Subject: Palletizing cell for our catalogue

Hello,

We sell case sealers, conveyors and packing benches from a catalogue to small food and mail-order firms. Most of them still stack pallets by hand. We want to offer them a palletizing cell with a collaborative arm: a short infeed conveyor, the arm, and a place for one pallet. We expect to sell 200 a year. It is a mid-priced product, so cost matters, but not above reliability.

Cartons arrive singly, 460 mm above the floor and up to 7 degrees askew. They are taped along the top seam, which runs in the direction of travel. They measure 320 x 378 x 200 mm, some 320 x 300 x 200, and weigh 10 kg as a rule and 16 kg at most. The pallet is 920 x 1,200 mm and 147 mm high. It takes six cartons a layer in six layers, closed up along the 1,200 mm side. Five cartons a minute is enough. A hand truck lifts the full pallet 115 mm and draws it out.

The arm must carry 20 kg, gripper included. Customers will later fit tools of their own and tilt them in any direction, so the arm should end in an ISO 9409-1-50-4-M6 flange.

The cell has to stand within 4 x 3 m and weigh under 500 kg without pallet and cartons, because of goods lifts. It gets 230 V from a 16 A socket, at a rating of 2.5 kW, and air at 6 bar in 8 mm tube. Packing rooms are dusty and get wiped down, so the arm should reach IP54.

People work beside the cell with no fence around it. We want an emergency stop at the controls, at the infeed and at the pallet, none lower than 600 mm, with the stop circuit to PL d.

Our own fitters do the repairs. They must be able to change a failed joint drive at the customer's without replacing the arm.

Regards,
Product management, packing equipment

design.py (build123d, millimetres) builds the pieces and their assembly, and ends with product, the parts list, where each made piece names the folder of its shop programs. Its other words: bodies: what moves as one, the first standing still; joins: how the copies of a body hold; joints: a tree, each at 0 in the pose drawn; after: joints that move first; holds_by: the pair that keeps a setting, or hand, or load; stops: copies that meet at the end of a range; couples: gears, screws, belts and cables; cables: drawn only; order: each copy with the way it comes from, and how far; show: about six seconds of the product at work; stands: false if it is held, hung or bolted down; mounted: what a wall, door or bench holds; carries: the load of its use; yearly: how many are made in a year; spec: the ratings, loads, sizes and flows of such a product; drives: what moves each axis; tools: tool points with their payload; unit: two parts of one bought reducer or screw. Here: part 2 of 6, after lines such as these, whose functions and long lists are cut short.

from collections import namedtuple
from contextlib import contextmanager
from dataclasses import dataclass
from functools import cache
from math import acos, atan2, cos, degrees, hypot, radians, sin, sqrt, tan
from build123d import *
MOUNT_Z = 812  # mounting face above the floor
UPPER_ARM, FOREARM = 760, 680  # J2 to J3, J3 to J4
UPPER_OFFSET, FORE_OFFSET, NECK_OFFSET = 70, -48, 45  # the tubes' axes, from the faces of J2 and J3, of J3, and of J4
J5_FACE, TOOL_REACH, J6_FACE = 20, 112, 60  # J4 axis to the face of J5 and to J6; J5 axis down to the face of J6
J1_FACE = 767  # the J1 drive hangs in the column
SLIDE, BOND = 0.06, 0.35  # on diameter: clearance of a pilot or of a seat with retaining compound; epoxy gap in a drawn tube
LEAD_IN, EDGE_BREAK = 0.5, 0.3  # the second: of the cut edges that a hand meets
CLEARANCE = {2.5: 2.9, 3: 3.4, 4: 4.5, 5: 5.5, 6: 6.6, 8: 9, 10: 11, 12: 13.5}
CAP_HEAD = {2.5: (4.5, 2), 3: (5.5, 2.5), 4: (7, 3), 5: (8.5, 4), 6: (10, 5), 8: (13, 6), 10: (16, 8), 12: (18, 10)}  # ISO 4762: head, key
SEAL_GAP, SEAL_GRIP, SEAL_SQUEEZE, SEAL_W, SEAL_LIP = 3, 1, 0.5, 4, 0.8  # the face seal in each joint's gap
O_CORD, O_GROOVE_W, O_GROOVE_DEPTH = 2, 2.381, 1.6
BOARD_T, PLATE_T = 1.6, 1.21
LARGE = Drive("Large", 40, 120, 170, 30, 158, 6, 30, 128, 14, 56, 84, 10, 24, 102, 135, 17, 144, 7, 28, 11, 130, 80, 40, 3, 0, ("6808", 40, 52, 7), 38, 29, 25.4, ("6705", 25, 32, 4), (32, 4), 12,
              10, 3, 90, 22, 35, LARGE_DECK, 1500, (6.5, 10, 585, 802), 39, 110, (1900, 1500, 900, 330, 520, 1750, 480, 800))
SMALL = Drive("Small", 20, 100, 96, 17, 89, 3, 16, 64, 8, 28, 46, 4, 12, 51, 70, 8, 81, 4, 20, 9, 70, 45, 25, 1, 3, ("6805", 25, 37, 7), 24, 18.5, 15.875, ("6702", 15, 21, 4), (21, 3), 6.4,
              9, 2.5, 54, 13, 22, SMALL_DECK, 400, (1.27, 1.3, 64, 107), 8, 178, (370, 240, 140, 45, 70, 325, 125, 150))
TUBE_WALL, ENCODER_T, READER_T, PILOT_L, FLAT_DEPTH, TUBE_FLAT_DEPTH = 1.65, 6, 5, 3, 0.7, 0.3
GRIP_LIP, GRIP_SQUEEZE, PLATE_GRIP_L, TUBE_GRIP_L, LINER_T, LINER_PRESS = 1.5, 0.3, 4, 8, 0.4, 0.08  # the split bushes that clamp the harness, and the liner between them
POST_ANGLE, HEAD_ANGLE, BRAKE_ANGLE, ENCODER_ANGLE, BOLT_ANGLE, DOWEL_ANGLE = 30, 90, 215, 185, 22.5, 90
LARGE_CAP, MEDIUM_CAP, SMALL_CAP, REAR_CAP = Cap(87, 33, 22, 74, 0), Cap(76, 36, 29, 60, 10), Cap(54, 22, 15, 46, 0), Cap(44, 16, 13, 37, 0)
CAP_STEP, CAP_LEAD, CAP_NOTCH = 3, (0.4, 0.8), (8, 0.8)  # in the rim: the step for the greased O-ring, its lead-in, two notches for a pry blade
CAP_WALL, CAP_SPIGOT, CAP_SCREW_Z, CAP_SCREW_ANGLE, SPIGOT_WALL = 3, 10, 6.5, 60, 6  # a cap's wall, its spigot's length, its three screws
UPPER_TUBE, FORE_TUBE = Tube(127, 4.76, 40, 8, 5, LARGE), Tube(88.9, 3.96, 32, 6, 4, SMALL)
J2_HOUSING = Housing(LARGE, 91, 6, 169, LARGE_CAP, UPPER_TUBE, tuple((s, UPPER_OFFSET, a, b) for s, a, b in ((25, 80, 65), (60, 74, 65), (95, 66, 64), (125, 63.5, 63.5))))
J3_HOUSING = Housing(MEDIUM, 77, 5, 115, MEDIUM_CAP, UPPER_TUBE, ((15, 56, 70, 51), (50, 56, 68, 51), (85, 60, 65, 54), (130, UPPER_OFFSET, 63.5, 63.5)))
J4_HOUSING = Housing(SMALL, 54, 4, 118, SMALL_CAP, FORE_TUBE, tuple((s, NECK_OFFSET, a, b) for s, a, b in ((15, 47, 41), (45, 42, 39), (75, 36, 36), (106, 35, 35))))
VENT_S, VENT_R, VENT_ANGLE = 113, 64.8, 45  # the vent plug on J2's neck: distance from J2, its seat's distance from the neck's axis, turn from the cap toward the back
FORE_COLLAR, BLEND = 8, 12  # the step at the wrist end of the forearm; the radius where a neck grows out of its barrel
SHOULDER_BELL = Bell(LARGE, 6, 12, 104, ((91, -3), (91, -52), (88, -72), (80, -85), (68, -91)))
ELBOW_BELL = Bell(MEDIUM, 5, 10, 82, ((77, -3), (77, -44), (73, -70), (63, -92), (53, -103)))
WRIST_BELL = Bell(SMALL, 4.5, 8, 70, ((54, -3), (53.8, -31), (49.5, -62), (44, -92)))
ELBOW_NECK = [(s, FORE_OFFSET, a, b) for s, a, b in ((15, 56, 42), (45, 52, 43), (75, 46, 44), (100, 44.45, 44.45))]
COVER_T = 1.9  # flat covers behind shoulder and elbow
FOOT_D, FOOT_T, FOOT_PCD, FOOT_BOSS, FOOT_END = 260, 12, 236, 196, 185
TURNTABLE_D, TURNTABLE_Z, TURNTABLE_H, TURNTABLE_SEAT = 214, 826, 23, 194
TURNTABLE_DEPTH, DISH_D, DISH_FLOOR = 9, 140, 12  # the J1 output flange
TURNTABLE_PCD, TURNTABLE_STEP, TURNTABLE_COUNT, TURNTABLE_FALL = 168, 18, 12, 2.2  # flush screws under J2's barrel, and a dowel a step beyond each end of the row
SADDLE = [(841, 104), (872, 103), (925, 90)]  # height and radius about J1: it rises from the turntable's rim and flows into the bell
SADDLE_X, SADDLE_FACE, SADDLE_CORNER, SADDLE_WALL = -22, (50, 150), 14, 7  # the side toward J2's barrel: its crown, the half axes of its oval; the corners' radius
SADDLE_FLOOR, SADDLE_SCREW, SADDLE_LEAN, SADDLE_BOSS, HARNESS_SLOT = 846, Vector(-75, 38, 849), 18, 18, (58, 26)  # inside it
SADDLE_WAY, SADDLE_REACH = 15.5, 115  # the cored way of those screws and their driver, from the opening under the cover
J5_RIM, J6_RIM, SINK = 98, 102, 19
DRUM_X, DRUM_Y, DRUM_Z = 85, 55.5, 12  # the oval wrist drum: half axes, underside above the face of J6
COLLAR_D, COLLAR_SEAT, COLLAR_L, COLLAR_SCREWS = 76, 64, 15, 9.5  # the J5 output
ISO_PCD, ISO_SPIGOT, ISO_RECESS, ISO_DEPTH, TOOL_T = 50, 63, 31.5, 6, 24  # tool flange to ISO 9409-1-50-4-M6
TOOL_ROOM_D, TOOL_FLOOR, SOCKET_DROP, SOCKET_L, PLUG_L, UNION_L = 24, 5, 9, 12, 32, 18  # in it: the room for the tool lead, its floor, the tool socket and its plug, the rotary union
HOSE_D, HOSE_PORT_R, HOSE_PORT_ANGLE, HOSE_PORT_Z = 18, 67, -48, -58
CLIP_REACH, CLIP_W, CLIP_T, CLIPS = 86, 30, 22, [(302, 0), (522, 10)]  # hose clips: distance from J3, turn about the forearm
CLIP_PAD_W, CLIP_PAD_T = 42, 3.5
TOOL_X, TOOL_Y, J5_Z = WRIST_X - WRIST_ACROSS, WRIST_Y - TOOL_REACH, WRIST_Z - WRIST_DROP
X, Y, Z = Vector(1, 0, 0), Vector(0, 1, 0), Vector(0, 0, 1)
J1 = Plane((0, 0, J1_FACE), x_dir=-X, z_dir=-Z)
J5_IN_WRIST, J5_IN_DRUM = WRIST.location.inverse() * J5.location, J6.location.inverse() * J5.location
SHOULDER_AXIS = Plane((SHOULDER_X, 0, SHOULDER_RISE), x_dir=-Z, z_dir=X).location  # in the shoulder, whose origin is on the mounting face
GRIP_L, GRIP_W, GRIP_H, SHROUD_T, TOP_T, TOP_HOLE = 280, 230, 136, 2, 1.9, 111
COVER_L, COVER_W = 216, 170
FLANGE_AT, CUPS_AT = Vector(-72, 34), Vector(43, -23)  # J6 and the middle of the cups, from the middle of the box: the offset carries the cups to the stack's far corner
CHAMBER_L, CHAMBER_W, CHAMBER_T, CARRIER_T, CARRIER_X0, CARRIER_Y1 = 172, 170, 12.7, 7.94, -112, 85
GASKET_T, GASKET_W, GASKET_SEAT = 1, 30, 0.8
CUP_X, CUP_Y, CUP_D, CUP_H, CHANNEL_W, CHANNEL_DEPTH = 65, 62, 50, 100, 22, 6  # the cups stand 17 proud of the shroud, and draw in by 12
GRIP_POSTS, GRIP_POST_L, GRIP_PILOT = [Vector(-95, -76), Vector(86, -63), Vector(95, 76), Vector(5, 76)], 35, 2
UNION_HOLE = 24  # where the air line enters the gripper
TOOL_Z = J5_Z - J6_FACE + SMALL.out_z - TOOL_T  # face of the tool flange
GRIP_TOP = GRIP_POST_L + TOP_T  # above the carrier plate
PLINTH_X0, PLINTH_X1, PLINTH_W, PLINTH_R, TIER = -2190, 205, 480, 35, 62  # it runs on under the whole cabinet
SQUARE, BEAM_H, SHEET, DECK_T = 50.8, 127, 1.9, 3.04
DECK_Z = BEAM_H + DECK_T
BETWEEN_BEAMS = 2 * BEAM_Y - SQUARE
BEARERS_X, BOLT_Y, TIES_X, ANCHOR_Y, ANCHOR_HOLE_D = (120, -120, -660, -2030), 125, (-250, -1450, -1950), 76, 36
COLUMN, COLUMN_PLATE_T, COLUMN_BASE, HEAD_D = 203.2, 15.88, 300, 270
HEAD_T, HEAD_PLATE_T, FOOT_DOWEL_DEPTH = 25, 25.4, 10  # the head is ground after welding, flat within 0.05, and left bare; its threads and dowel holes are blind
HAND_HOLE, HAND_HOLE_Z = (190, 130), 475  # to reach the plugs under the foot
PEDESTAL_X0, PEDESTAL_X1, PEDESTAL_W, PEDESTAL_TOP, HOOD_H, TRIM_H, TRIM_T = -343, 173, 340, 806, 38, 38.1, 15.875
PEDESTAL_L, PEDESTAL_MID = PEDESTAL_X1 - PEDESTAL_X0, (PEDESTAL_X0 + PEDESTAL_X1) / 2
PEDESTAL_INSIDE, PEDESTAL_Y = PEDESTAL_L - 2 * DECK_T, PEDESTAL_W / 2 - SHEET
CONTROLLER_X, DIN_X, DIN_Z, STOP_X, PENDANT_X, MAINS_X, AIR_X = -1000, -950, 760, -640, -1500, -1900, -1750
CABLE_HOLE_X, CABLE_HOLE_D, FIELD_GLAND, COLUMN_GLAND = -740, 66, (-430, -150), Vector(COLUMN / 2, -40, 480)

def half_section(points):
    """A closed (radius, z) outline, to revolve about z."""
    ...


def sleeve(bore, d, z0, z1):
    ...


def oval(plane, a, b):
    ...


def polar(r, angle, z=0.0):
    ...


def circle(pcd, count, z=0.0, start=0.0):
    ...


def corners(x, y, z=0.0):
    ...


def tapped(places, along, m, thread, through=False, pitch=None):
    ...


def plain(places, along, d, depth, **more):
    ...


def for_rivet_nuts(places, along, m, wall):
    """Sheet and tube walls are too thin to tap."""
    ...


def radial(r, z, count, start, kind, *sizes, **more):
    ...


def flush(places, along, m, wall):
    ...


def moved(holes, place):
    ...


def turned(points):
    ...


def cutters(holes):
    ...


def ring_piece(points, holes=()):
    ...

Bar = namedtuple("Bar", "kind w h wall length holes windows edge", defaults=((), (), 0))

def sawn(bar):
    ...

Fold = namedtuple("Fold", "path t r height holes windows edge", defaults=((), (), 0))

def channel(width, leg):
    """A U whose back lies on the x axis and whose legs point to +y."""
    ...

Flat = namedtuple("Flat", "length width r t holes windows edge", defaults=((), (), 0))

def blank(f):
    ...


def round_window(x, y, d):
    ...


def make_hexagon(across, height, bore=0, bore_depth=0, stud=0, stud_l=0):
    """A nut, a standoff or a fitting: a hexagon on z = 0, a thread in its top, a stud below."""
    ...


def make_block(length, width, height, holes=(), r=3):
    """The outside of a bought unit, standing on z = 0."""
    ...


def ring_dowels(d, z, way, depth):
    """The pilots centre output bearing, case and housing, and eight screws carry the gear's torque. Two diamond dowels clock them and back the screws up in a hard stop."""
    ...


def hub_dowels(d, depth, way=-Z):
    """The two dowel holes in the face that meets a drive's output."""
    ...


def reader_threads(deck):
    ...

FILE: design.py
def make_reader(deck):
    """The absolute encoder's read head hangs under the cable plate, at z = 0. A setting plug in the cable tube centres it while the plate's screws are tightened."""
    return ring_piece(sleeve(deck.grip, deck.reader, -READER_T, 0), reader_threads(deck))


def board_holes(deck):
    return circle(deck.posts, 3, 0, POST_ANGLE)


def notch_middle(deck):
    return polar(deck.board / 2 - 3, deck.lead)


def make_board(deck):
    windows = [(Vector(), deck.hole), *((p, 3.2) for p in board_holes(deck))]
    if deck.notch:  # and the holes for the two pegs of the Mega-Fit motor plug
        windows += [(notch_middle(deck), deck.notch), *((Vector(k * 10.87, deck.plug + 2.33), 3) for k in (1, -1))]
    return blank(Flat(deck.board, deck.board, deck.board / 2, BOARD_T, (), [round_window(p.X, p.Y, d) for p, d in windows]))


def plate_screws(deck):
    return plain(circle(deck.posts, 3, PLATE_T, POST_ANGLE), -Z, CLEARANCE[3], 2)


def reader_screws(deck):
    return plain(circle(deck.reader_pcd, 2, PLATE_T, 90), -Z, CLEARANCE[3], 2)


def make_cable_plate(deck):
    """A three-armed plate that holds the read head and the harness's grip."""
    with BuildPart() as p:
        with BuildSketch():
            Circle(deck.reader / 2 + 1)
            with PolarLocations(deck.posts / 4, 3, POST_ANGLE):
                SlotCenterToCenter(deck.posts / 2, 9)
            Circle(deck.grip / 2, mode=Mode.SUBTRACT)
        extrude(amount=PLATE_T)
        add(cutters(plate_screws(deck) + reader_screws(deck)), mode=Mode.SUBTRACT)
    return p.part


def make_grip(hole, bore, length):
    """A split bush that closes on the lines as it is pushed into its hole, whose mouth is z = 0. It is drawn as it is when free; its split and its barb are left off"""
    r = (hole + GRIP_SQUEEZE) / 2
    return turned([(bore / 2, -length, 0.8), (r, -length, LEAD_IN), (r, 0), (r + GRIP_LIP, 0), (r + GRIP_LIP, GRIP_LIP), (bore / 2, GRIP_LIP, 0.8)])


def make_tube_liner(d):
    """The lines twist in it between the two grips. Its flared end covers the tube's mouth, and the two grips shut it in."""
    r, z0, flare = (d.tube_bore + LINER_PRESS) / 2, d.out_z - PILOT_L + TUBE_GRIP_L + 0.5, d.tube_flat - 0.2
    return turned([(r - LINER_T, z0), (r, z0), (r, d.tube_end), (flare, d.tube_end), (flare, d.tube_end + LINER_T), (r - LINER_T, d.tube_end + LINER_T, 0.3)])


def make_standoff(length):
    return make_hexagon(5.5, length, 3, 7, 3, 5)


def face_seal_profile(d):
    """Stretched over the bearing's outer ring, on z = 0; its greased lip, drawn as it is when free, presses on the next link."""
    r, bore, tip = d.ring / 2, d.ring / 2 - SEAL_GRIP, -SEAL_GAP - SEAL_SQUEEZE
    return [(bore, 0), (r + SEAL_W, 0), (r + SEAL_W, tip), (r + SEAL_W - SEAL_LIP, tip), (r + SEAL_W / 2, 1 - SEAL_GAP), (bore, 1 - SEAL_GAP)]


def make_face_seal(d):
    return turned(face_seal_profile(d))


# ================================================================ the arm's castings: skin, room inside, machined seats
def neck_sections(rows, walls=None):
    """Oval sections of a neck that runs along x."""
    return [oval(Plane((s, 0, mid), x_dir=Y, z_dir=X), across - w + 0.01, along - w) for (s, mid, across, along), w in zip(rows, walls or [0] * len(rows))]


def neck_root(part):
    """The edges where a lofted neck meets its barrel."""
    barrel = [e for f in part.faces() if f.geom_type in (GeomType.CYLINDER, GeomType.CONE, GeomType.REVOLUTION) for e in f.edges()]
    return [e for e in part.faces().filter_by(GeomType.BSPLINE)[0].edges() if any(e.is_same(other) for other in barrel)]


def spigot_radius(tube):
    return tube.d / 2 - tube.wall - BOND / 2


def neck_end(rows, tube):
    """The place where the tube begins: z along the tube, x along the joint's axis."""
    s, mid, across, _ = rows[-1]
    return Plane((s + FORE_COLLAR * (across < tube.d / 2), 0, mid), x_dir=Z, z_dir=X).location


def tube_spigot(tube):
    r = spigot_radius(tube)
    return turned([(0, -1), (r, -1), (r, tube.spigot, LEAD_IN), (0, tube.spigot)])


def bridge_screws(tube):
    return plain(circle(2 * spigot_radius(tube) - SPIGOT_WALL - 1, 2, PLATE_T), -Z, CLEARANCE[3], 2)


def make_cable_bridge(tube):
    """Lies across the end of a spigot and holds a grip, so that the run in the arm's tube hangs on the castings and not on the plugs"""
    with BuildPart() as p:
        with BuildSketch():
            Circle(spigot_radius(tube) - LEAD_IN)
            Rectangle(tube.d, tube.drive.deck.grip + 10, mode=Mode.INTERSECT)
            Circle(tube.drive.deck.grip / 2, mode=Mode.SUBTRACT)
        extrude(amount=PLATE_T)
        add(cutters(bridge_screws(tube)), mode=Mode.SUBTRACT)
    return p.part


def spigot_holes(rows, tube):
    return moved(radial(spigot_radius(tube), tube.spigot / 2, tube.screws, 180 / tube.screws, tapped, tube.m, SPIGOT_WALL + 1, through=True)
                 + tapped([(h.at.X, h.at.Y, tube.spigot) for h in bridge_screws(tube)], -Z, 3, 6), neck_end(rows, tube))


def neck_room(rows, wall, tube):
    """The way from the barrel into the tube."""
    bore = min(spigot_radius(tube) - SPIGOT_WALL - 1, rows[-1][2] - wall - 1)
    with BuildPart() as p:
        loft(neck_sections(rows, [wall] * (len(rows) - 1) + [rows[-1][2] - bore]))
        back = neck_end(rows, tube).position.X - rows[-1][0]
        add(turned([(0, -back - 2), (bore - 0.3, -back - 2), (bore - 0.3, 0), (spigot_radius(tube) - SPIGOT_WALL - 1, 10), (spigot_radius(tube) - SPIGOT_WALL - 1, tube.spigot + 1),
                    (0, tube.spigot + 1)]).moved(neck_end(rows, tube)))
    return p.part


def cap_spigot(cap):
    return turned([(0, -1), (cap.r - CAP_WALL, -1), (cap.r - CAP_WALL, CAP_SPIGOT, LEAD_IN), (0, CAP_SPIGOT)])


def cap_threads(cap):
    return radial(cap.r - CAP_WALL, CAP_SCREW_Z, 3, CAP_SCREW_ANGLE, tapped, 3, SPIGOT_WALL, through=True)


def mouth_holes(d):
    return tapped(circle(d.ring_pcd, 8, 0, BOLT_ANGLE), Z, d.ring_m, d.mouth, through=True) + ring_dowels(d, 0, Z, d.mouth + 1)


def mouth_outline(d, sink, stock):
    """The side of a housing's room from outside, past the face that the cartridge lies on, to the end of its pilot bore."""
    bore, clear = d.case / 2 - stock, d.ring / 2 + 0.5 - stock
    return [(0, -sink - 5), *([(clear, -sink - 5), (clear, -stock), (bore + LEAD_IN, -stock)] if sink else [(bore + LEAD_IN, -5), (bore + LEAD_IN, 0)]), (bore, LEAD_IN), (bore, d.mouth)]


def barrel_room(d, r, rim, cap, sink=0, stock=0):
    throat = cap.r - CAP_WALL - SPIGOT_WALL
    return turned([*mouth_outline(d, sink, stock), (r - 2, d.mouth), (r, d.mouth + 2), (r, rim - 30), (throat, rim - 4), (throat, rim + CAP_SPIGOT + 1), (0, rim + CAP_SPIGOT + 1)])


@cache
def housing_skin(h):
    with BuildPart() as p:
        revolve(half_section([(0, 0), (h.r, 0), (h.r, h.rim - 32), (h.cap.r, h.rim), (0, h.rim)]), Axis.Z)
        loft(neck_sections(h.neck))
        fillet(neck_root(p.part), BLEND)
        if h.neck[-1][2] < h.tube.d / 2:
            add(turned([(0, -FORE_COLLAR - 4), (h.neck[-1][2] - 1, -FORE_COLLAR - 4), (h.tube.d / 2, -FORE_COLLAR + 3), (h.tube.d / 2, 0), (0, 0)]).moved(neck_end(h.neck, h.tube)))
    return p.part


def housing_room(h, stock=0):
    with BuildPart() as p:
        add(neck_room(h.neck, h.wall, h.tube))
        revolve(half_section(sleeve(0, 2 * h.r - 1, -1, h.drive.mouth + 3)), Axis.Z, mode=Mode.SUBTRACT)
        add(barrel_room(h.drive, h.r - h.wall, h.rim, h.cap, 0, stock))
    return p.part


VENT_WAY = Z.rotate(Axis.X, VENT_ANGLE)
VENT_PORT = tapped([Vector(VENT_S, 0, UPPER_OFFSET) + VENT_WAY * VENT_R], -VENT_WAY, 12, 12, through=True, pitch=1.5)


def housing_holes(h):
    return mouth_holes(h.drive) + spigot_holes(h.neck, h.tube) + moved(cap_threads(h.cap), Pos(0, 0, h.rim)) + VENT_PORT * (h is J2_HOUSING)


def make_housing(h):
    """Holds a drive cartridge at the end of an arm tube."""
    with BuildPart() as p:
        add(housing_skin(h))
        add([cap_spigot(h.cap).moved(Pos(0, 0, h.rim)), tube_spigot(h.tube).moved(neck_end(h.neck, h.tube))])
        add(housing_room(h), mode=Mode.SUBTRACT)
        add(cutters(housing_holes(h)), mode=Mode.SUBTRACT)
    return p.part


def bell_body(b, wall=0.0):
    """The bell's outside, or with a wall the room in it."""
    points = [(r - wall, z + 0.7 * wall * (k == len(b.curve) - 2)) for k, (r, z) in enumerate(b.curve[:-1])] + [(b.curve[-1][0] - wall, b.curve[-1][1] + 1.2 * wall)]
    with BuildPart() as p:
        with BuildSketch(Plane.XZ):
            with BuildLine():
                Line(points[0], points[1])
                Spline(*points[1:], tangents=[Vector(points[1]) - Vector(points[0]), Vector(points[-1]) - Vector(points[-2])])
                Polyline(points[-1], (0, points[-1][1]), (0, points[0][1]), points[0])
            make_face()
        revolve(axis=Axis.Z)
    return p.part


def bell_front(b):
    """The skirt and the web, which other rooms leave whole."""
    return turned(sleeve(0, 2 * b.curve[0][0] - 1.5, b.drive.out_z - b.web, 0))


def bell_bores(b, stock=0):
    """The skirt's bore round the output bearing, the pilot in the web, and the opening behind it."""
    d, back, end = b.drive, b.drive.out_z - b.web, b.curve[-1][1] - CAP_SPIGOT - 1
    skirt, pilot = d.ring / 2 + 1 - stock, (d.hub_pilot + SLIDE) / 2 - stock
    return turned([(0, 2), (skirt, 2), (skirt, d.out_z + stock), (pilot, d.out_z + stock, LEAD_IN), (pilot, back - 1), (b.opening / 2, back - 1), (b.opening / 2, end), (0, end)])


def bell_seat(b, stock=0):
    """The boss that the output screws' heads bear on."""
    back = b.drive.out_z - b.web
    return turned(sleeve(b.drive.hub_pilot + SLIDE - 2 * stock, b.drive.hub_pcd + CAP_HEAD[b.drive.hub_m][0] + 1, back - 1 - stock, back + 1))


def output_screws(b):
    return plain(circle(b.drive.hub_pcd, 8, b.drive.out_z - b.web - 1, BOLT_ANGLE), Z, CLEARANCE[b.drive.hub_m], b.web + 2)


def output_dowels(b):
    return hub_dowels(b.drive, b.web + 2)


def cover_circle(b, z):
    return circle(b.opening + 14, 6, z, 30)


def cover_seal(b):
    """The bore of the O-ring under a cover."""
    return b.opening + 4


def cover_groove(b):
    mean, z = cover_seal(b) + O_CORD, b.curve[-1][1]
    return turned(sleeve(mean - O_GROOVE_W, mean + O_GROOVE_W, z - 1, z + O_GROOVE_DEPTH))


def cover_threads(b):
    return tapped(cover_circle(b, b.curve[-1][1]), Z, 3, 1.2 * b.wall, through=True)


def cover(b):
    r = b.curve[-1][0] - 1
    return Flat(2 * r, 2 * r, r, COVER_T, plain(cover_circle(b, 0), Z, CLEARANCE[3], 3))


def make_cover(b):
    return blank(cover(b))


def bell_room(b, others, stock=0, keep=()):
    with BuildPart() as p:
        add([bell_body(b, b.wall), *others])
        add([bell_front(b), *keep], mode=Mode.SUBTRACT)
        add(bell_bores(b, stock))
        add(bell_seat(b, stock), mode=Mode.SUBTRACT)
    return p.part


@cache
def knuckle_skin():
    with BuildPart() as p:
        add(bell_body(ELBOW_BELL))
        loft(neck_sections(ELBOW_NECK))
        fillet(neck_root(p.part), BLEND)
    return p.part


def knuckle_room(stock=0):
    return bell_room(ELBOW_BELL, [neck_room(ELBOW_NECK, ELBOW_BELL.wall, FORE_TUBE)], stock)


ELBOW_PORT = tapped([polar(ELBOW_BELL.curve[0][0], HOSE_PORT_ANGLE, HOSE_PORT_Z)], polar(-1, HOSE_PORT_ANGLE), 16, 9, through=True, pitch=1.5)
KNUCKLE_HOLES = output_screws(ELBOW_BELL) + output_dowels(ELBOW_BELL) + cover_threads(ELBOW_BELL) + spigot_holes(ELBOW_NECK, FORE_TUBE) + ELBOW_PORT


def make_elbow_knuckle():
    with BuildPart() as p:
        add([knuckle_skin(), tube_spigot(FORE_TUBE).moved(neck_end(ELBOW_NECK, FORE_TUBE))])
        add([knuckle_room(), cover_groove(ELBOW_BELL)], mode=Mode.SUBTRACT)
        add(cutters(KNUCKLE_HOLES), mode=Mode.SUBTRACT)
    return p.part


SKIRT_Z = TURNTABLE_Z - MOUNT_Z  # the turntable's lower edge, in the shoulder
TURNTABLE_TOP, TURNTABLE_CEILING = SKIRT_Z + TURNTABLE_H, SKIRT_Z + TURNTABLE_DEPTH
TURNTABLE_ROW = [polar(TURNTABLE_PCD / 2, (k - (TURNTABLE_COUNT + 1) / 2) * TURNTABLE_STEP) for k in range(TURNTABLE_COUNT + 2)]
# Fourteen screws pull the shoulder down on the J1 output flange with 93 kN. Two stand in the saddle, where J2's moment comes in, and lean so that a straight driver reaches them
# through the cover's opening. The seat's rim gives 0.01 at 400 N m and 0.02 at J2's peak, and the casting sees 10 and 30 MPa.
TURNTABLE_SCREWS = flush([p + Z * (TURNTABLE_TOP - TURNTABLE_FALL * (abs(p.Y) + 7) / (TURNTABLE_D / 2 + 1)) for p in TURNTABLE_ROW[1:-1]], -Z, 6, TURNTABLE_H - TURNTABLE_DEPTH)
SADDLE_SCREWS = flush([Vector(SADDLE_SCREW.X, k * SADDLE_SCREW.Y, SADDLE_SCREW.Z - MOUNT_Z) for k in (1, -1)], -Z.rotate(Axis.Y, -SADDLE_LEAN), 6, 16)
TURNTABLE_DOWELS = plain([p + Z * TURNTABLE_CEILING for p in (TURNTABLE_ROW[0], TURNTABLE_ROW[-1])], Z, 8, 7.5, ream=True)
SHOULDER_HOLES = moved(output_screws(SHOULDER_BELL) + output_dowels(SHOULDER_BELL) + cover_threads(SHOULDER_BELL), SHOULDER_AXIS) + TURNTABLE_SCREWS + SADDLE_SCREWS + TURNTABLE_DOWELS


def saddle_section(z, r, wall):
    with BuildSketch(Plane.XY.offset(z - MOUNT_Z)) as s:
        Circle(r - wall)
        with Locations((SADDLE_X - SADDLE_FACE[0], 0)):
            Ellipse(SADDLE_FACE[0] - wall, SADDLE_FACE[1] - wall, mode=Mode.INTERSECT)
        fillet([v for v in s.vertices() if abs(v.Y) > SADDLE_CORNER], SADDLE_CORNER - wall)
    return s.sketch


def saddle(wall=0.0):
    """The outside, or with a wall the room in it, which begins at its floor."""
    with BuildPart() as p:
        loft([saddle_section(max(z, SADDLE_FLOOR) if wall else z, r, wall) for z, r in SADDLE])
    return p.part


@cache
def shoulder_skin():
    r, top = TURNTABLE_D / 2, TURNTABLE_TOP
    with BuildPart() as p:
        revolve(half_section([(0, SKIRT_Z), (r, SKIRT_Z), (r, top - 5), (r - 6, top + 1), (0, top + 1)]), Axis.Z)
        with BuildSketch(Plane.YZ):  # the top falls away from the parting line, for draft
            Polygon((-r - 1, 0), (r + 1, 0), (r + 1, top - TURNTABLE_FALL), (0, top), (-r - 1, top - TURNTABLE_FALL), align=None)
        extrude(amount=r + 1, both=True, mode=Mode.INTERSECT)
        add([saddle(), bell_body(SHOULDER_BELL).moved(SHOULDER_AXIS)])
    return p.part


def shoulder_room(stock=0):
    seat, ceiling = TURNTABLE_SEAT / 2 - stock, TURNTABLE_CEILING
    with BuildPart() as p:
        add(bell_room(SHOULDER_BELL, [saddle(SADDLE_WALL).moved(SHOULDER_AXIS.inverse())], stock).moved(SHOULDER_AXIS))
        with BuildSketch(*(Plane(h.at, z_dir=h.along) for h in SADDLE_SCREWS)):
            Circle(SADDLE_BOSS / 2)
        extrude(amount=8, mode=Mode.SUBTRACT)
        with BuildSketch(*(Plane(h.at - h.along * 5, z_dir=-h.along) for h in SADDLE_SCREWS)):
            Circle(SADDLE_WAY / 2)
        extrude(amount=SADDLE_REACH - 25)
        with BuildSketch(Plane.XY.offset(ceiling - stock)):
            with Locations((SADDLE_X - SADDLE_WALL - 3, 0)):
                RectangleRounded(*HARNESS_SLOT, 8, align=(Align.MAX, Align.CENTER))
        extrude(amount=TURNTABLE_H - TURNTABLE_DEPTH + stock)
        revolve(half_section([(0, SKIRT_Z - 5), (seat + LEAD_IN, SKIRT_Z - 5), (seat + LEAD_IN, SKIRT_Z), (seat, SKIRT_Z + LEAD_IN), (seat, ceiling - stock), (DISH_D / 2, ceiling - stock),
                              (DISH_D / 2, ceiling + 1), (DISH_D / 2 - 8, ceiling + 6), (0, ceiling + 8)]), Axis.Z)
    return p.part


def make_shoulder():
    """The turntable on J1, and the half barrel that J2's output is screwed to."""
    with BuildPart() as p:
        add(shoulder_skin())
        add([shoulder_room(), cover_groove(SHOULDER_BELL).moved(SHOULDER_AXIS)], mode=Mode.SUBTRACT)
        add(cutters(SHOULDER_HOLES), mode=Mode.SUBTRACT)
    return p.part


SPOT_FACE = 2 * SMALL_CAP.r + 3  # room for the seal and the flange of J5
REAR_RIM = Pos(0, 0, WRIST_BELL.curve[-1][1]) * Rot(180, 0, -10)
WRIST_HOLES = output_screws(WRIST_BELL) + output_dowels(WRIST_BELL) + moved(cap_threads(REAR_CAP), REAR_RIM) + moved(mouth_holes(SMALL) + moved(cap_threads(SMALL_CAP), Pos(0, 0, J5_RIM)), J5_IN_WRIST)


@cache
def wrist_skin():
    r = SMALL_CAP.r
    with BuildPart() as p:
        add(bell_body(WRIST_BELL))
        add(turned([(0, -SINK), (r - 0.2, -SINK), (r + 0.5, J5_FACE), (r - 0.9, J5_RIM), (0, J5_RIM)]).moved(J5_IN_WRIST))
    return p.part


def wrist_room(stock=0):
    with BuildPart() as p:
        add(bell_room(WRIST_BELL, [], stock, [turned(sleeve(0, 2 * SMALL_CAP.r - 2, -SINK - 8, SMALL.mouth)).moved(J5_IN_WRIST)]))
        add(barrel_room(SMALL, SMALL_CAP.r - 7, J5_RIM, SMALL_CAP, SINK, stock).moved(J5_IN_WRIST))
    return p.part


def make_wrist_housing():
    """Behind J4, with the barrel of J5 under it."""
    with BuildPart() as p:
        add([wrist_skin(), cap_spigot(REAR_CAP).moved(REAR_RIM), cap_spigot(SMALL_CAP).moved(J5_IN_WRIST * Pos(0, 0, J5_RIM))])
        add([wrist_room(), turned(sleeve(0, SPOT_FACE, -SINK - 20, -SINK)).moved(J5_IN_WRIST)], mode=Mode.SUBTRACT)
        add(cutters(WRIST_HOLES), mode=Mode.SUBTRACT)
    return p.part


COLLAR_HOLES = moved(radial(COLLAR_D / 2, SMALL.out_z - COLLAR_SCREWS, 8, BOLT_ANGLE, flush, 4, (COLLAR_D - COLLAR_SEAT) / 2), J5_IN_DRUM)
DRUM_PORT = tapped([(0, HOSE_PORT_R, J6_RIM)], -Z, 16, 6, through=True, pitch=1.5)
DRUM_HOLES = mouth_holes(SMALL) + moved(cap_threads(SMALL_CAP), Pos(0, 0, J6_RIM)) + COLLAR_HOLES + DRUM_PORT


def drum(wall=0.0, top=J6_RIM):
    """The oval drum on its shallow cone."""
    with BuildPart() as p:
        rows = [(DRUM_Z - 8 + 1.5 * wall, SMALL_CAP.r - 3 - wall, SMALL_CAP.r - 2 - wall), (DRUM_Z + 1.2 * wall, DRUM_Y - wall, DRUM_X - wall), (top, DRUM_Y - 1 - wall, DRUM_X - 1 - wall)]
        loft([oval(Plane.XY.offset(z), a, b) for z, a, b in rows], ruled=True)
    return p.part


@cache
def drum_skin():
    z, r = SMALL.out_z, SMALL_CAP.r - 1
    with BuildPart() as p:
        add(drum())
        revolve(half_section(sleeve(0, 2 * SMALL_CAP.r, -SINK, DRUM_Z + 2)), Axis.Z)
        add(turned([(0, z), (r, z), (r, z - 3.5), (COLLAR_D / 2, z - 4.8), (COLLAR_D / 2, z - 40), (0, z - 40)]).moved(J5_IN_DRUM))
    return p.part


def drum_room(stock=0):
    z, seat, throat = SMALL.out_z, COLLAR_SEAT / 2 - stock, SMALL_CAP.r - CAP_WALL - SPIGOT_WALL
    with BuildPart() as p:
        add(drum(4.5, J6_RIM - 6))
        revolve(half_section([*mouth_outline(SMALL, SINK, stock), (throat + 2, SMALL.mouth), (throat + 2, 30), (throat, 35), (throat, J6_RIM + CAP_SPIGOT + 1), (0, J6_RIM + CAP_SPIGOT + 1)]), Axis.Z)
        add(turned([(0, z + 5), (seat + LEAD_IN, z + 5), (seat + LEAD_IN, z), (seat, z - LEAD_IN), (seat, z - COLLAR_L + stock), (COLLAR_SEAT / 2 - 4, z - COLLAR_L + stock),
                    (COLLAR_SEAT / 2 - 4, z - 45), (0, z - 45)]).moved(J5_IN_DRUM))
    return p.part

def make_tool_housing():
    """The drum that holds J6; its collar fits over the J5 output flange."""
    with BuildPart() as p:
        add(drum_skin())
        chamfer(p.faces().filter_by(Plane.XY).sort_by(Axis.Z)[0].edges(), LEAD_IN)
        chamfer(p.faces().filter_by(Plane.XY).sort_by(Axis.Z)[-1].edges(), EDGE_BREAK)
        add(cap_spigot(SMALL_CAP).moved(Pos(0, 0, J6_RIM)))
        add(drum_room(), mode=Mode.SUBTRACT)
        add(cutters(DRUM_HOLES), mode=Mode.SUBTRACT)
    return p.part


# The foot is drawn in J1's frame, whose z looks down into the column.
FOOT_SEAT, FOOT_TOP, FOOT_SINK = J1_FACE - MOUNT_Z, J1_FACE - MOUNT_Z - FOOT_T, -LARGE.out_z - SEAL_GAP
FOOT_R, FOOT_THROAT, FOOT_CLEAR = J2_HOUSING.r, 79, LARGE.ring / 2 + 6.5
FOOT_BOLTS = plain(circle(FOOT_PCD, 6, FOOT_TOP, 0), Z, CLEARANCE[10], FOOT_T + 1)
FOOT_DOWELS = plain(circle(FOOT_PCD, 2, FOOT_TOP, 90), Z, 8, FOOT_T + 1, ream=True)
FOOT_SOCKETS = tapped([polar(FOOT_PCD / 2 + 1, a, FOOT_TOP) for a in (191, 200)], Z, 8, FOOT_T, through=True, pitch=1)
END_THREADS = tapped(circle(FOOT_R + FOOT_THROAT - 2, 4, FOOT_END, 45), -Z, 4, 8)
FOOT_HOLES = mouth_holes(LARGE) + FOOT_BOLTS + FOOT_DOWELS + FOOT_SOCKETS + END_THREADS


def foot_outline():
    return [(0, FOOT_TOP), (FOOT_D / 2, FOOT_TOP, 2), (FOOT_D / 2, FOOT_SEAT), (FOOT_BOSS / 2, FOOT_SEAT), (FOOT_BOSS / 2, FOOT_SEAT + 13), (FOOT_R + 2, FOOT_SEAT + 16), (FOOT_R, FOOT_SEAT + 24), (FOOT_R, FOOT_END), (0, FOOT_END)]


def foot_room(stock=0):
    r = FOOT_R - J2_HOUSING.wall
    return turned([(0, FOOT_TOP - 5), (FOOT_CLEAR - stock, FOOT_TOP - 5), (FOOT_CLEAR - stock, -FOOT_SINK - stock), (LARGE.ring / 2 + 0.5 - stock, -FOOT_SINK - stock), *mouth_outline(LARGE, FOOT_SINK, stock)[2:],
                   (r - 2, LARGE.mouth), (r, LARGE.mouth + 2), (r, FOOT_END - 30), (FOOT_THROAT, FOOT_END - 14), (FOOT_THROAT, FOOT_END + 1), (0, FOOT_END + 1)])


def make_foot():
    with BuildPart() as p:
        revolve(half_section(foot_outline()), Axis.Z)
        add(foot_room(), mode=Mode.SUBTRACT)
        add(cutters(FOOT_HOLES), mode=Mode.SUBTRACT)
    return p.part


def make_foot_socket():
    """An angled M8 socket on z = 0. Its mouth looks along x, so that a plug lies below the sweep of J2's barrel."""
    with BuildPart() as p:
        add(make_block(13, 13, 16, r=2))
        Cylinder(4, 8, align=(Align.CENTER, Align.CENTER, Align.MAX))
        with BuildSketch(Plane.YZ):
            with Locations((0, 9)):
                Circle(5)
                Circle(3.3, mode=Mode.SUBTRACT)
        extrude(amount=12)
    return p.part


POWER_PORT, AIR_PORT = 56, -4
BASE_PORTS = plain([(POWER_PORT, 0, DECK_T)], -Z, 25.3, DECK_T + 1) + plain([(AIR_PORT, 0, DECK_T)], -Z, 16.3, DECK_T + 1)
CONNECTOR_PLATE = Flat(2 * FOOT_R, 2 * FOOT_R, FOOT_R, DECK_T, plain([(h.at.X, h.at.Y, DECK_T) for h in END_THREADS], -Z, CLEARANCE[4], 4) + BASE_PORTS)


def make_connector_plate():
    """Closes the foot inside the column"""
    return blank(CONNECTOR_PLATE)


# ================================================================ output flanges
def hub_recess(d):
    return [((d.hub_pilot + SLIDE) / 2, d.out_z - PILOT_L - 0.5), ((d.hub_pilot + SLIDE) / 2, d.out_z, LEAD_IN)]


DISH_TOP = J1_FACE - TURNTABLE_Z - TURNTABLE_DEPTH
DISH_PROFILE = [(18, LARGE.out_z - PILOT_L - 0.5), *hub_recess(LARGE), (FOOT_CLEAR - 1.5, LARGE.out_z, LEAD_IN), (FOOT_CLEAR - 1.5, FOOT_TOP - 1.5), ((TURNTABLE_SEAT - SLIDE) / 2, FOOT_TOP - 1.5),
                ((TURNTABLE_SEAT - SLIDE) / 2, DISH_TOP, LEAD_IN), (DISH_D / 2, DISH_TOP, 3), (DISH_D / 2, LARGE.out_z - DISH_FLOOR), (18, LARGE.out_z - DISH_FLOOR, 2)]
DISH_SCREWS = plain(circle(LARGE.hub_pcd, 8, LARGE.out_z - DISH_FLOOR, BOLT_ANGLE), Z, CLEARANCE[LARGE.hub_m], DISH_FLOOR + 1)
DISH_ROW, DISH_DOWEL_DEPTH = [Vector(-p.X, p.Y, DISH_TOP) for p in TURNTABLE_ROW], 9.5
SADDLE_THREADS = [t for h in moved(SADDLE_SCREWS, J1.location.inverse() * Pos(0, 0, MOUNT_Z)) for t in tapped([h.at + h.along * ((DISH_TOP - h.at.Z) / h.along.Z - 1)], h.along, 6, 14)]
DISH_HOLES = (DISH_SCREWS + hub_dowels(LARGE, DISH_FLOOR + 1) + tapped(DISH_ROW[1:-1], Z, 6, 16) + SADDLE_THREADS
              + plain((DISH_ROW[0], DISH_ROW[-1]), Z, 8, DISH_DOWEL_DEPTH, ream=True))


def make_base_output_flange():
    return ring_piece(DISH_PROFILE, DISH_HOLES)


def sunk_screws(length):
    return plain(circle(SMALL.hub_pcd, 8, SMALL.out_z - length, BOLT_ANGLE), Z, CLEARANCE[4], length + 1, cbore=(7.6, length - 9))


ROLL_PROFILE = [(10, SMALL.out_z - PILOT_L - 0.5), *hub_recess(SMALL), ((COLLAR_SEAT - SLIDE) / 2, SMALL.out_z, LEAD_IN), ((COLLAR_SEAT - SLIDE) / 2, SMALL.out_z - COLLAR_L, LEAD_IN), (10, SMALL.out_z - COLLAR_L, 2)]
ROLL_HOLES = sunk_screws(COLLAR_L) + hub_dowels(SMALL, 5.5) + radial((COLLAR_SEAT - SLIDE) / 2, SMALL.out_z - COLLAR_SCREWS, 8, 0, tapped, 4, 7)


def make_roll_output_flange():
    return ring_piece(ROLL_PROFILE, ROLL_HOLES)


TOOL_FACE = SMALL.out_z - TOOL_T
TOOL_PROFILE = [(TOOL_ROOM_D / 2, SMALL.out_z - PILOT_L - 0.5), *hub_recess(SMALL), (SMALL_CAP.r - 1, SMALL.out_z, LEAD_IN), (SMALL_CAP.r - 1, TOOL_FACE + 6.5, LEAD_IN), (ISO_SPIGOT / 2, TOOL_FACE + 6.5),
                (ISO_SPIGOT / 2, TOOL_FACE, LEAD_IN), (ISO_RECESS / 2, TOOL_FACE, LEAD_IN), (ISO_RECESS / 2, TOOL_FACE + ISO_DEPTH), (4.5, TOOL_FACE + ISO_DEPTH),
                (4.5, TOOL_FACE + ISO_DEPTH + TOOL_FLOOR), (TOOL_ROOM_D / 2, TOOL_FACE + ISO_DEPTH + TOOL_FLOOR)]
SOCKET_AT = Vector(1 - SMALL_CAP.r, 0, SMALL.out_z - SOCKET_DROP)
SOCKET_THREAD = tapped([SOCKET_AT], X, 12, SOCKET_L + 1.5, pitch=1)
UNION_THREAD = tapped([(0, 0, TOOL_FACE + ISO_DEPTH)], Z, 10, TOOL_FLOOR, through=True, pitch=1)
TOOL_HOLES = (sunk_screws(TOOL_T) + hub_dowels(SMALL, 5.5) + tapped(circle(ISO_PCD, 4, TOOL_FACE, 45), Z, 6, 12) + plain([polar(ISO_PCD / 2, 0, TOOL_FACE)], Z, 6, 8, ream=True)
              + UNION_THREAD + plain([SOCKET_AT], X, 6, -SOCKET_AT.X - TOOL_ROOM_D / 2 + 1) + SOCKET_THREAD)


def make_tool_flange():
    """ISO 9409-1-50-4-M6. The tool lead ends at a socket in its rim, and the air line at a rotary union in its floor."""
    return ring_piece(TOOL_PROFILE, TOOL_HOLES)


def make_tool_socket():
    """M8, 8 pins, to IEC 61076-2-104, with a male thread below z = 0. It lies so flat that the gripper's top plate passes over it; the contacts are left off"""
    return turned([(4, 1.5), (7, 1.5, 0.5), (7, 0), (6, 0), (6, -SOCKET_L, LEAD_IN), (0, -SOCKET_L), (0, -6), (4, -6)])


def make_tool_plug():
    """Its coupling screw lies below z = 0."""
    return turned([(0, -6), (4, -6, LEAD_IN), (4, 0), (5, 0), (5, 10), (5.5, 11), (5.5, PLUG_L - 8), (4, PLUG_L), (0, PLUG_L)])


# ================================================================ caps, tubes, hose clips
def cap_form(c, inside=False):
    """The outside of a cap, or the room in it, as a solid. The skirt has 1 degree of draft; the step in the rim takes the O-ring."""
    wall, top = 2.7 * inside, c.r - c.skirt * tan(radians(1))
    rim = [(c.r - 1.35 + CAP_LEAD[0], 0), (c.r - 1.35, CAP_LEAD[1]), (c.r - 1.4, CAP_STEP), (c.r - wall, CAP_STEP)] if inside else [(c.r, 0)]
    crown = [(top - wall, c.skirt - wall), (top - c.ledge - wall / 2, c.skirt - wall)] if c.ledge else [(top - wall + 0.05 * inside, c.skirt - wall / 2)]
    with BuildPart() as p:
        with BuildSketch(Plane.XZ) as s:
            Polygon((0, 0), *rim, *crown, (c.face - wall / 2, c.height - wall), (0, c.height - wall), align=None)
            fillet([v for v in s.vertices() if v.X > 1 and v.Y > CAP_SPIGOT], 4.5 - wall)
        revolve(axis=Axis.Z)
    return p.part


def cap_notches(c):
    """What the two pry notches take from the rim."""
    with BuildPart() as p:
        with BuildSketch(Plane.XZ):
            Trapezoid(*CAP_NOTCH, 60, align=(Align.CENTER, Align.MIN))
        extrude(amount=c.r + 1, both=True)
        add(cap_form(c), mode=Mode.INTERSECT)
    return p.part


def cap_holes(c):
    return radial(c.r - 0.06, CAP_SCREW_Z, 3, CAP_SCREW_ANGLE, plain, CLEARANCE[3], CAP_WALL + 1)


def make_cap(c):
    with BuildPart() as p:
        add(cap_form(c))
        add([cap_form(c, inside=True), cap_notches(c), *cutters(cap_holes(c))], mode=Mode.SUBTRACT)
    return p.part


def tube_screws(tube, z):
    return radial(tube.d / 2, z, tube.screws, 180 / tube.screws, flush, tube.m, tube.wall)


def arm_tube(tube, length, more=()):
    return Bar("tube", tube.d, tube.d, tube.wall, length, [*tube_screws(tube, tube.spigot / 2), *tube_screws(tube, length - tube.spigot / 2), *more])


UPPER_BAR = arm_tube(UPPER_TUBE, UPPER_ARM - J2_HOUSING.neck[-1][0] - J3_HOUSING.neck[-1][0])
CLIP_THREADS = [h for s, turn in CLIPS for h in tapped([polar(FORE_TUBE.d / 2, 90 - turn, s - ELBOW_NECK[-1][0])], polar(-1, 90 - turn), 4, FORE_TUBE.wall, through=True)]
FORE_BAR = arm_tube(FORE_TUBE, FOREARM - ELBOW_NECK[-1][0] - J4_HOUSING.neck[-1][0] - FORE_COLLAR, CLIP_THREADS)
CLIP_SCREW = plain([(CLIP_REACH + CLIP_W / 2, 0, CLIP_T / 2)], -X, CLEARANCE[4], 60, cbore=(8, CLIP_REACH + CLIP_W / 2 - FORE_TUBE.d / 2 - 10))


def make_upper_arm_tube():
    return sawn(UPPER_BAR)


def make_forearm_tube():
    return sawn(FORE_BAR)


def make_hose_clip():
    """A saddle with a wider foot on the forearm, whose axis is z, and an eye for the hose."""
    with BuildSketch() as pad:
        Circle(FORE_TUBE.d / 2 + CLIP_PAD_T)
        Rectangle(CLIP_REACH, CLIP_PAD_W, align=(Align.MIN, Align.CENTER), mode=Mode.INTERSECT)
    with BuildPart() as p:
        with BuildSketch():
            with Locations((CLIP_REACH / 2, 0)):
                SlotCenterToCenter(CLIP_REACH, CLIP_W)
            add(pad.sketch)
            Circle(FORE_TUBE.d / 2, mode=Mode.SUBTRACT)
            with Locations((CLIP_REACH, 0)):
                Circle(HOSE_D / 2 + 0.5, mode=Mode.SUBTRACT)
        extrude(amount=CLIP_T)
        add(cutters(CLIP_SCREW), mode=Mode.SUBTRACT)
    return p.part


def make_fitting(thread=16, across=20, height=18, stud=8, bore=8, inner=0):
    """A bulkhead fitting, gland or socket: a male thread below z = 0, a hexagon and a nose above, a way through. inner: the smaller tube that a reducing one takes at its thread's end."""
    with BuildPart() as p:
        add(make_hexagon(across, 0.4 * height, stud=thread, stud_l=stud))
        revolve(half_section([(0, 0), (0.47 * across, 0), (0.47 * across, height, 0.08 * across), (0, height)]), Axis.Z)
        Cylinder((inner or bore) / 2, 4 * (height + stud), mode=Mode.SUBTRACT)
        with Locations((0, 0, 0.2 * height)):
            Cylinder(bore / 2, height, align=(Align.CENTER, Align.CENTER, Align.MIN), mode=Mode.SUBTRACT)
    return p.part


def make_base_connector():
    """The shell and its insert; the contacts are left off"""
    with BuildPart() as p:
        add(make_fitting(25, 30, bore=16))
        Cylinder(9, 8, align=(Align.CENTER, Align.CENTER, Align.MAX))
    return p.part


def make_vent_plug():
    """Its membrane lets the sealed arm breathe. A male thread below z = 0."""
    with BuildPart() as p:
        add(make_hexagon(17, 4, stud=12, stud_l=8))
        revolve(half_section([(0, 4), (8.2, 4), (8.2, 9, 2), (0, 9)]), Axis.Z)
    return p.part


# ================================================================ gripper; z = 0 is the top of its carrier plate
def local(holes, plane):
    return moved(holes, plane.location.inverse())


def along_y(x, y, z):
    return Plane((x, y, z), x_dir=-X, z_dir=Y)


def along_x(x, y, z):
    return Plane((x, y, z), x_dir=Y, z_dir=X)


GRIPPER = Pos(Vector(TOOL_X, TOOL_Y, TOOL_Z + GRIP_PILOT) - FLANGE_AT)
CHAMBER = GRIPPER * Pos(CUPS_AT)  # the frame of the chamber, its gasket, the cups and the ejector
CHAMBER_TOP = -CARRIER_T
CHAMBER_UNDER = CHAMBER_TOP - CHAMBER_T
WINDOW_L, WINDOW_W = 2 * CUP_X - GASKET_W - 24, 2 * CUP_Y - GASKET_W - 24
CHAMBER_RINGS = ((GASKET_W, GASKET_SEAT), (CHANNEL_W, CHANNEL_DEPTH))  # width and depth: the gasket's seat, the channel
CUPS = [Vector(i * CUP_X, j * CUP_Y, CHAMBER_UNDER) for i in (-1, 1) for j in (-1, 0, 1)]  # a row on each of the carton's flaps, clear of the seam and its tape
EJECTOR_AT, SENSE_AT = Vector(-CUP_X / 2, CUP_Y, CHAMBER_UNDER), Vector(CUP_X, CUP_Y / 2, 0)
CHAMBER_SCREWS = plain(corners(CHAMBER_L / 2 - 7, CHAMBER_W / 2 - 8, CHAMBER_UNDER) + [Vector(0, k * (WINDOW_W / 2 + 6), CHAMBER_UNDER) for k in (1, -1)]
                       + [Vector(k * (WINDOW_L / 2 + 6), 0, CHAMBER_UNDER) for k in (1, -1)], Z, CLEARANCE[4], CHAMBER_T + 1)
CHAMBER_HOLES = CHAMBER_SCREWS + tapped([p + Z * (CHAMBER_T - CHANNEL_DEPTH) for p in [*CUPS, EJECTOR_AT]], -Z, 10, CHAMBER_T - CHANNEL_DEPTH, through=True, pitch=1)
TOOL_SCREWS = plain([FLANGE_AT + p for p in circle(ISO_PCD, 4, -CARRIER_T, 45)], Z, CLEARANCE[6], CARRIER_T + 1)
TOOL_DOWEL = FLANGE_AT + Vector(0, ISO_PCD / 2, -CARRIER_T)
TOOL_RECESS = ISO_SPIGOT + 0.12  # wide enough for spigot and dowel to go in together
CARRIER_HOLES = (TOOL_SCREWS + plain([TOOL_DOWEL], Z, 6, CARRIER_T + 1, ream=True) + tapped([CUPS_AT + SENSE_AT], -Z, 5, CARRIER_T, through=True)
                 + tapped(GRIP_POSTS + [CUPS_AT + Vector(h.at.X, h.at.Y) for h in CHAMBER_SCREWS], -Z, 4, CARRIER_T, through=True))


def make_carrier_plate():
    """Mates with the ISO 9409-1-50-4-M6 flange, reaches out to the cups and closes their vacuum channel"""
    x1, y0 = CUPS_AT.X + CHAMBER_L / 2, CUPS_AT.Y - CHAMBER_W / 2
    with BuildPart() as p:
        with BuildSketch():
            with Locations((CARRIER_X0, y0)):
                RectangleRounded(x1 - CARRIER_X0, CARRIER_Y1 - y0, 8, align=Align.MIN)
            with Locations(CUPS_AT):
                RectangleRounded(WINDOW_L, WINDOW_W, 10, mode=Mode.SUBTRACT)
            with Locations(FLANGE_AT):
                Circle(UNION_HOLE / 2, mode=Mode.SUBTRACT)
        extrude(amount=-CARRIER_T)
        with BuildSketch():
            with Locations(FLANGE_AT):
                Circle(TOOL_RECESS / 2)
        extrude(amount=-GRIP_PILOT, mode=Mode.SUBTRACT)
        add(cutters(CARRIER_HOLES), mode=Mode.SUBTRACT)
    return p.part


def make_rotary_union():
    """Lies on the axis of J6, so that the air line above it isn't twisted; its ball bearing and the collet that turns in it are left off"""
    return make_fitting(10, 12, UNION_L, TOOL_FLOOR, 4)


def ring_side(width, side):
    """Length, width and corner radius of the outer (1) or the inner (-1) side of a band that runs through the cups."""
    return 2 * CUP_X + side * width, 2 * CUP_Y + side * width, width / 2 if side > 0 else 21 - width / 2


def make_vacuum_chamber():
    """A ring channel that joins the ejector to the six cups. The plates meet metal to metal and squeeze the gasket by a fifth"""
    with BuildPart() as p:
        with BuildSketch(Plane.XY.offset(CHAMBER_TOP)):
            RectangleRounded(CHAMBER_L, CHAMBER_W, 8)
            RectangleRounded(WINDOW_L, WINDOW_W, 10, mode=Mode.SUBTRACT)
        extrude(amount=-CHAMBER_T)
        for width, depth in CHAMBER_RINGS:
            with BuildSketch(Plane.XY.offset(CHAMBER_TOP)):
                RectangleRounded(*ring_side(width, 1))
                RectangleRounded(*ring_side(width, -1), mode=Mode.SUBTRACT)
            extrude(amount=-depth, mode=Mode.SUBTRACT)
        add(cutters(CHAMBER_HOLES), mode=Mode.SUBTRACT)
    return p.part


GASKET = Flat(*ring_side(GASKET_W - 0.6, 1), GASKET_T, (), [(0, 0, *ring_side(GASKET_W - 0.6, -1)), round_window(SENSE_AT.X, SENSE_AT.Y, 10)])
TOP_L = GRIP_L - 14
TOP_PLACE = Plane((-TOP_L / 2, 0, GRIP_TOP), x_dir=-Y, z_dir=X)
SWITCH_AT, SWITCH_L, SWITCH_H = Vector(GRIP_L / 2 - 19, 45, GRIP_TOP), 125, 11  # low enough to pass under the barrel of J5
FILTER_AT, FILTER_PORTS = Vector(36, -45), (-19, 31)  # from the switch's middle; out here the filter passes behind the cap of J5
SWITCH_SCREWS = plain([(0, k * 50, SWITCH_H) for k in (1, -1)], -Z, CLEARANCE[3], SWITCH_H + 2, cbore=(6, SWITCH_H - 7.5))
SHROUD_PLACES = [Plane((-k * GRIP_L / 2, 0, GRIP_TOP - 4 - GRIP_H), x_dir=-k * Y, z_dir=Z) for k in (1, -1)]
SHROUD_SCREWS = [h for k in (1, -1) for h in plain([(k * GRIP_W / 2, y, GRIP_H - 9) for y in (35, 105)], -k * X, CLEARANCE[3], SHROUD_T + 1)]
SHROUD = Fold(channel(GRIP_W, GRIP_L / 2 - 0.5), SHROUD_T, 4, GRIP_H, SHROUD_SCREWS)
TOP_NUTS = (for_rivet_nuts([SWITCH_AT + Y * h.at.Y for h in SWITCH_SCREWS], -Z, 3, TOP_T)
            + [n for place in SHROUD_PLACES for h in moved(SHROUD_SCREWS, place.location) for n in for_rivet_nuts([h.at + h.along * SHROUD_T], h.along, 3, TOP_T)])
TOP_PLATE = Fold(channel(GRIP_W - 2 * SHROUD_T, 20), TOP_T, 2, TOP_L, local(plain([p + Z * GRIP_TOP for p in GRIP_POSTS], -Z, CLEARANCE[4], 3) + TOP_NUTS, TOP_PLACE),
                 [(TOP_PLACE.to_local_coords(at), Y, d, d, d / 2) for at, d in ((FLANGE_AT + Z * GRIP_TOP, TOP_HOLE), (SWITCH_AT, 16))])
COVER_SCREWS = plain([p + Z * DECK_T for p in GRIP_POSTS], -Z, CLEARANCE[4], 4)


def make_gripper_top_cover():
    """One corner is cut away for J6."""
    with BuildPart() as p:
        with BuildSketch() as s:
            Rectangle(COVER_L, COVER_W)
            with Locations(FLANGE_AT):
                Circle(TOP_HOLE / 2, mode=Mode.SUBTRACT)
                Rectangle(TOP_HOLE, TOP_HOLE, align=(Align.MAX, Align.MIN), mode=Mode.SUBTRACT)
            fillet(s.vertices(), 4)
        extrude(amount=DECK_T)
        add(cutters(COVER_SCREWS), mode=Mode.SUBTRACT)
    return p.part


def make_vacuum_switch():
    """A flat body with a ledge, on which stand the filter's dome with the setting knob, and a capped port on either side."""
    with BuildPart() as p:
        add(make_block(21, SWITCH_L, SWITCH_H, SWITCH_SCREWS))
        with BuildSketch():
            with Locations((8, FILTER_AT.Y + FILTER_PORTS[0] - 8)):
                RectangleRounded(FILTER_AT.X + 3, FILTER_PORTS[1] - FILTER_PORTS[0] + 16, 3, align=Align.MIN)
        extrude(amount=SWITCH_H)
        with Locations(FILTER_AT + Z * SWITCH_H):
            add(turned([(0, 0), (10, 0), (10, 20), (7, 29), (4.5, 29), (4.5, 48, 1), (0, 48)]))
        with Locations([FILTER_AT + Vector(0, y, SWITCH_H) for y in FILTER_PORTS]):
            add(turned([(0, 0), (4, 0), (4, 11), (6, 11), (6, 20, 1.5), (0, 20)]))
    return p.part


def make_suction_cup():
    """A bellows cup on a long, open stem with an M10x1 thread"""
    z = -CUP_H
    return turned([(2.5, 6), (5, 6), (5, 0), (8, 0), (8, -6), (5.5, -6), (5.5, z + 42), (11, z + 40), (11, z + 32), (23, z + 24), (14, z + 17), (16, z + 11), (CUP_D / 2, z + 1), (CUP_D / 2, z),
                   (CUP_D / 2 - 2, z), (13, z + 10), (11, z + 17), (19, z + 24), (8, z + 31), (2.5, z + 33)])


def make_ejector():
    return turned([(2.5, 6), (5, 6), (5, 0), (9, 0), (9, -6), (14, -6, 1), (14, -50, 1), (9, -50), (9, -72, 2), (2.5, -72)])


# ================================================================ plinth and column
PLINTH_L, PLINTH_MID = PLINTH_X1 - PLINTH_X0, (PLINTH_X0 + PLINTH_X1) / 2
BEAM = Bar("box", SQUARE, BEAM_H, 2.4, PLINTH_L - 2 * PLINTH_R)
END_BEAM = BEAM._replace(length=BETWEEN_BEAMS)
BEARER = Bar("rect", 63.5, 25.4, 0, BETWEEN_BEAMS, tapped([(0, 12.7, BETWEEN_BEAMS / 2 + k * BOLT_Y) for k in (1, -1)], -Y, 12, 25.4, through=True))
FLOOR_TIE = Bar("rect", 76.2, 12.7, 0, BETWEEN_BEAMS, plain([(0, 6.35, BETWEEN_BEAMS / 2 + k * ANCHOR_Y) for k in (1, -1)], -Y, CLEARANCE[12], 14))
SKIRT = Fold(channel(PLINTH_W, PLINTH_L / 2 - 0.25), SHEET, PLINTH_R - SHEET, TIER, edge=EDGE_BREAK)
TRIM_SCREWS_X = (PEDESTAL_MID - 150, PEDESTAL_MID + 150)
TRIM_Y = PEDESTAL_Y - TRIM_T / 2
CONTROLLER_SCREWS = plain(corners(212, 60, 3), -Z, CLEARANCE[6], 4)
DECK_PLACE = Plane((PLINTH_MID, 0, BEAM_H))
DECK_NUTS = for_rivet_nuts([(x, k * TRIM_Y, DECK_Z) for x in TRIM_SCREWS_X for k in (1, -1)] + [(CONTROLLER_X + h.at.X, h.at.Y, DECK_Z) for h in CONTROLLER_SCREWS], -Z, 6, DECK_T)
DECK_WINDOWS = [(0, 0, 160), (CABLE_HOLE_X, 0, CABLE_HOLE_D), (*FIELD_GLAND, 16.3), *((x, k * BOLT_Y, 14) for x in BEARERS_X for k in (1, -1)),
                *((x, k * ANCHOR_Y, ANCHOR_HOLE_D) for x in TIES_X for k in (1, -1))]  # the last let a drill and a socket down to the anchors
DECK = Flat(PLINTH_L, PLINTH_W, PLINTH_R, DECK_T, local(DECK_NUTS, DECK_PLACE), [round_window(x - PLINTH_MID, y, d) for x, y, d in DECK_WINDOWS], EDGE_BREAK)
COLUMN_TUBE = Bar("box", COLUMN, COLUMN, 6.35, MOUNT_Z - DECK_Z - COLUMN_PLATE_T - HEAD_T, tapped([COLUMN_GLAND - Z * (DECK_Z + COLUMN_PLATE_T)], -X, 16, 6.35, through=True, pitch=1.5),
                  [(Vector(0, -COLUMN / 2, HAND_HOLE_Z - DECK_Z - COLUMN_PLATE_T), Y, *HAND_HOLE, 20, 6.85)])
COLUMN_FOOT = Flat(COLUMN_BASE, COLUMN_BASE, 15, COLUMN_PLATE_T, plain(corners(BEARERS_X[0], BOLT_Y, COLUMN_PLATE_T), -Z, CLEARANCE[12], COLUMN_PLATE_T + 1), [round_window(0, 0, 160)])


def on_head(holes):
    return [Vector(h.at.X, h.at.Y, HEAD_T) for h in moved(holes, J1.location)]
